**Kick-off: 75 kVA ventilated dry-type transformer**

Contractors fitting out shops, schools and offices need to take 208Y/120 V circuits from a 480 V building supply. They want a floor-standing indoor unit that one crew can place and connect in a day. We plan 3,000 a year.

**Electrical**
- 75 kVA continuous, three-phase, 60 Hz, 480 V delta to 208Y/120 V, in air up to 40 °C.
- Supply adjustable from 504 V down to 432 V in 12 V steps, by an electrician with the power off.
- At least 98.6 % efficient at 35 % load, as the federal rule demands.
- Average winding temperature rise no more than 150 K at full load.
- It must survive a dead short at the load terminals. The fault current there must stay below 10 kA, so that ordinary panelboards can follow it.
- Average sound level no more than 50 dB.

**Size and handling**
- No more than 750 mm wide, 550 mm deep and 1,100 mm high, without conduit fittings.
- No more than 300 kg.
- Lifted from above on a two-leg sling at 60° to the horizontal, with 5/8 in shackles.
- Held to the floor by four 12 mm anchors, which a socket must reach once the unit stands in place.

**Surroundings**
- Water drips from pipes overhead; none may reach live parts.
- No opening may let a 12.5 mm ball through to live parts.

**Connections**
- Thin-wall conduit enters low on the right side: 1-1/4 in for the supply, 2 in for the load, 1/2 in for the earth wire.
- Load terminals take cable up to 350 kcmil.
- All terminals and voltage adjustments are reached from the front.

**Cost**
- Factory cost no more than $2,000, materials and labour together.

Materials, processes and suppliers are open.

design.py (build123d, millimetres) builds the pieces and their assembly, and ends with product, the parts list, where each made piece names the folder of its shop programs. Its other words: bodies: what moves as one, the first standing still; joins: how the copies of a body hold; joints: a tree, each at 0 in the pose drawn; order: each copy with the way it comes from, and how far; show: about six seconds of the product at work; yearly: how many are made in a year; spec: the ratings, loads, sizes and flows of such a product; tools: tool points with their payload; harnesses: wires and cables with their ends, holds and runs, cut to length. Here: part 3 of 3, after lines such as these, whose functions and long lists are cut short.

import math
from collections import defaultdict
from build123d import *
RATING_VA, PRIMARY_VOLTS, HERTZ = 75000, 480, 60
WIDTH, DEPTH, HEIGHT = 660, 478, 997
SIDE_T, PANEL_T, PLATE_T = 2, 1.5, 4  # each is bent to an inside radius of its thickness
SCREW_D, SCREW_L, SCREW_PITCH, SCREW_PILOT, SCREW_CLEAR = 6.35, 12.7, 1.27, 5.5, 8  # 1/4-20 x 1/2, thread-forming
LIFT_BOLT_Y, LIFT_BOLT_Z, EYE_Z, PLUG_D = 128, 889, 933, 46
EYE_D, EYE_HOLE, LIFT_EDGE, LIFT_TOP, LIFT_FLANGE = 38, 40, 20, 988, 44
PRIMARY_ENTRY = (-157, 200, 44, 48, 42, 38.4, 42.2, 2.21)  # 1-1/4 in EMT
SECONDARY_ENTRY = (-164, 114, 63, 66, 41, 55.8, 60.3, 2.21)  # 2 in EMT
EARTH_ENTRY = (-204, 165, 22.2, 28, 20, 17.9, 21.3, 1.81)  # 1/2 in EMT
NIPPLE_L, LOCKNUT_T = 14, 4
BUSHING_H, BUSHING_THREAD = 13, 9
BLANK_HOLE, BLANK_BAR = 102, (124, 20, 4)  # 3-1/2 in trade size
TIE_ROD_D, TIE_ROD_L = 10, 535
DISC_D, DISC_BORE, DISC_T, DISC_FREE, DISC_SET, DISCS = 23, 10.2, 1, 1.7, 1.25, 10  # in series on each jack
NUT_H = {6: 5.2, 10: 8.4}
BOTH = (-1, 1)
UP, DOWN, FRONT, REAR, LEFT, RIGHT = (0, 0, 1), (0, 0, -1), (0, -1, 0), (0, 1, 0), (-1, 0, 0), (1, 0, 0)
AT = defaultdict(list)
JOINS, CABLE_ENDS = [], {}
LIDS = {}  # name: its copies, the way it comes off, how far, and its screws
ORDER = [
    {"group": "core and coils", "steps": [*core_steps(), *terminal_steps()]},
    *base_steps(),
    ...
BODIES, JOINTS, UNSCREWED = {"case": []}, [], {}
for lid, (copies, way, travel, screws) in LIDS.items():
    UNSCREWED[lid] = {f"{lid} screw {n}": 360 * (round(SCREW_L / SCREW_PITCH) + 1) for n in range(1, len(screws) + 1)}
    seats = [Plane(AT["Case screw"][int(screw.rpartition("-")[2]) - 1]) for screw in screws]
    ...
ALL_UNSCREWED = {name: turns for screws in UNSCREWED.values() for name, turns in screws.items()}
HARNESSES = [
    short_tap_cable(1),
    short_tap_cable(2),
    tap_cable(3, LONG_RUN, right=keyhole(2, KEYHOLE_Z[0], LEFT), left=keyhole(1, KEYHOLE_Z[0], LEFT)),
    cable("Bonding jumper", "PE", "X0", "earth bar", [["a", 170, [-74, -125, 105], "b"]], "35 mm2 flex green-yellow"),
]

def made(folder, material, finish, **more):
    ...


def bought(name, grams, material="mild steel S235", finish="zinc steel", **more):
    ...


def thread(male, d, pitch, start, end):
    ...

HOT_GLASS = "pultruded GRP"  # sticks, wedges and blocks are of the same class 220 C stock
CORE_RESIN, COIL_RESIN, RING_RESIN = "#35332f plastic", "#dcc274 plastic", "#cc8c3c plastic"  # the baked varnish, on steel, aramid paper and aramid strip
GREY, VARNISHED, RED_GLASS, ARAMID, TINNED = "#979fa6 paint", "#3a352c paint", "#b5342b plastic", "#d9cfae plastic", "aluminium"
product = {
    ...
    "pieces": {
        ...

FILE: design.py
        "Coil block": made("coil_block", HOT_GLASS, RED_GLASS),
        "Pressure block": made("pressure_block", HOT_GLASS, RED_GLASS),
        "Thrust disc": made("thrust_disc", "mild steel S235", "zinc steel"),
        "Phase barrier": made("phase_barrier", "aramid paper", ARAMID),
        "Tap loop": made("tap_loop", "aluminium 1350", TINNED),
        "Primary lead": made("primary_lead", "aluminium 1350", COIL_RESIN),
        "Line lead": made("line_lead", "aluminium 1350", COIL_RESIN),
        "Neutral lead": made("neutral_lead", "aluminium 1350", COIL_RESIN),
        "Neutral link": made("neutral_link", "aluminium 1350", COIL_RESIN),
        "Terminal pad": made("terminal_pad", "aluminium 6101-T6", TINNED),
        "Neutral bar": made("neutral_bar", "aluminium 6101-T6", COIL_RESIN),
        "Earth bar": made("earth_bar", "aluminium 6101-T6", TINNED),
        "Terminal board": made("terminal_board", "GPO-3 laminate", RED_GLASS),
        "Board bracket": made("board_bracket", "mild steel S235", VARNISHED),
        "Earth strap": made("earth_strap", "copper ETP", TINNED, flexible=True),
        "Large lug": bought("tinned aluminium cable lug with anti-turn heel, 6 AWG to 350 kcmil, 310 A, M10 hole", 62, "aluminium 6061-T6", TINNED),
        "Small lug": bought("tinned aluminium cable lug with anti-turn heel, 14 to 2/0 AWG, 175 A, M10 hole", 25, "aluminium 6061-T6", TINNED),
        "Wall lug": bought("tinned aluminium earth lug, 14 to 4 AWG, M6 hole", 7, "aluminium 6061-T6", TINNED),
        "Tap ring lug": bought("tinned crimp lug with a 16 mm palm, 16 mm2, M6", 12, "copper", TINNED),
        "Terminal ring lug": bought("tinned crimp lug DIN 46235, 16 mm2, M10", 13, "copper", TINNED),
        "Earth ring lug": bought("tinned crimp lug DIN 46235, 35 mm2, M10", 30, "copper", TINNED),
        "Primary connector": bought("EMT set-screw connector 1-1/4 in", 150, "zinc", threads=thread(True, *PRIMARY_ENTRY[6:], 0, -NIPPLE_L)),
        "Secondary connector": bought("EMT set-screw connector 2 in", 290, "zinc", threads=thread(True, *SECONDARY_ENTRY[6:], 0, -NIPPLE_L)),
        "Earth connector": bought("EMT set-screw connector 1/2 in", 40, "zinc", threads=thread(True, *EARTH_ENTRY[6:], 0, -NIPPLE_L)),
        "Primary locknut": bought("conduit locknut 1-1/4 in", 25, threads=thread(False, *PRIMARY_ENTRY[6:], 0, LOCKNUT_T)),
        "Secondary locknut": bought("conduit locknut 2 in", 37, threads=thread(False, *SECONDARY_ENTRY[6:], 0, LOCKNUT_T)),
        "Earth locknut": bought("conduit locknut 1/2 in", 12, threads=thread(False, *EARTH_ENTRY[6:], 0, LOCKNUT_T)),
        "Primary bushing": bought("insulating conduit bushing 1-1/4 in", 8, "PC V0", "#2f5fa8 plastic", threads=thread(False, *PRIMARY_ENTRY[6:], 0, BUSHING_THREAD)),
        "Secondary bushing": bought("insulating conduit bushing 2 in", 13, "PC V0", "#2f5fa8 plastic", threads=thread(False, *SECONDARY_ENTRY[6:], 0, BUSHING_THREAD)),
        "Knockout seal": bought("snap-in knockout seal 1/2 in", 6),
        "Access plug": bought("snap-in knockout seal 3/4 in", 9),
        "Eye plug": bought("snap-in steel hole plug 1-1/2 in, long prongs for a 6 mm wall", 18, finish=GREY),
        "Hole blank": bought("knockout seal disc 3-1/2 in", 120),
        "Blank bar": bought("knockout seal back bar 3-1/2 in, tapped M6", 80, threads=thread(False, 6, 1, -SIDE_T, BLANK_BAR[2])),
        "Rating label": bought("self-adhesive polyester rating label", 8, "PET", "white plastic"),
        "Warning label": bought("self-adhesive polyester warning label, asks for 150 mm (6 in) clear at front and rear", 1, "PET", "#e0707c plastic"),
        "Case screw": bought("thread-forming hex washer head screw 1/4-20 x 1/2", 6, "case-hardening steel 16MnCr5", threads=thread(True, SCREW_D, -SCREW_PITCH, 0, -SCREW_L)),
        "Carriage bolt": bought("carriage bolt ISO 8678 M10x20", 22, "bolt steel 23MnB4", finish="#aab0b5 paint", threads=thread(True, 10, 1.5, -4, -20)),
        "Pan screw": {"bought": "ISO7045 M6x16"},
        "Blank screw": {"bought": "ISO7045 M6x10"},
        "Tie rod": {"bought": f"ROD M{TIE_ROD_D}x{TIE_ROD_L}"},
        "Disc spring stack": bought(f"{DISCS} disc springs DIN 2093 {DISC_D} x {DISC_BORE} x {DISC_T} in series, free height {DISCS * DISC_FREE:g}", 26, "spring steel", "blackened steel"),
        **{name: {"bought": name.replace("Bolt", "ISO4017")} for name in AT if name.startswith("Bolt M")},
        **{f"Nut M{d}": {"bought": f"ISO4032 M{d}"} for d in NUT_H},
        **{f"Washer M{d}": {"bought": f"ISO7089 M{d}"} for d in NUT_H},
        **{f"Conical washer M{d}": bought(f"conical washer DIN 6796 M{d}, pressed flat", grams, "spring steel") for d, grams in ((6, 1.4), (10, 6.5))},
        **{f"Large washer M{d}": bought(f"large washer ISO 7093 M{d}", grams) for d, grams in ((6, 2.8), (10, 12))},
        "Lock nut M10": {"bought": "ISO7040 M10"},
    },
    "bodies": BODIES,
    "joins": JOINS,
    "joints": JOINTS,
    "harnesses": HARNESSES,
    "order": ORDER,
    "show": [
        {"move": ALL_UNSCREWED, "seconds": 1},
        {"move": {lid: travel for lid, (_, _, travel, _) in LIDS.items()}, "seconds": 2.5},
        {"move": dict.fromkeys(LIDS, 0), "seconds": 2},
        {"move": dict.fromkeys(ALL_UNSCREWED, 0), "seconds": 1},
    ],
    "spec": {
        "size": [None, None, HEIGHT],
        "grams": 255000,
        "volts": PRIMARY_VOLTS, "amps": round(RATING_VA / PRIMARY_VOLTS / math.sqrt(3)), "hz": HERTZ, "ka": 5.1, "bil_kv": 10, "watts_lost": 2130, "cooling": "AN",
        "ip": 21,  # NEMA 2, with the conduits fitted: cover and strips shed drips, and the vent guard and the tray keep out a 12.5 ball
        "mates": [
            *([f"Terminal pad-{n + 1}", "bar end 25"] for n in range(len(AT["Terminal pad"]))),
            ["Large lug-1", "lug M10"], ["Small lug-1", "lug M10"], ["Terminal ring lug-1", "lug M10"], ["Tap ring lug-1", "lug M6"],
        ],
        # The unit hangs by shackles from both eyes at once, with the cover off; each side takes half its weight straight down to the rail.
        # The legs of a sling at 60 degrees also pull inward with 780 N each, against each other through the spreaders
        "loads": [{"on": f"Lifting plate-{n}", "newtons": 1350, "way": list(UP), "at": [s * (WIDTH / 2 - SIDE_T - PLATE_T / 2), 0, EYE_Z + EYE_D / 2]} for n, s in enumerate(BOTH, 1)],
        "swap": {"pull": list(UP), "grip": "Lifting plate-1", "release": "cable lugs, conduits and four anchor bolts", "live": False, "tools": True},
    },
}
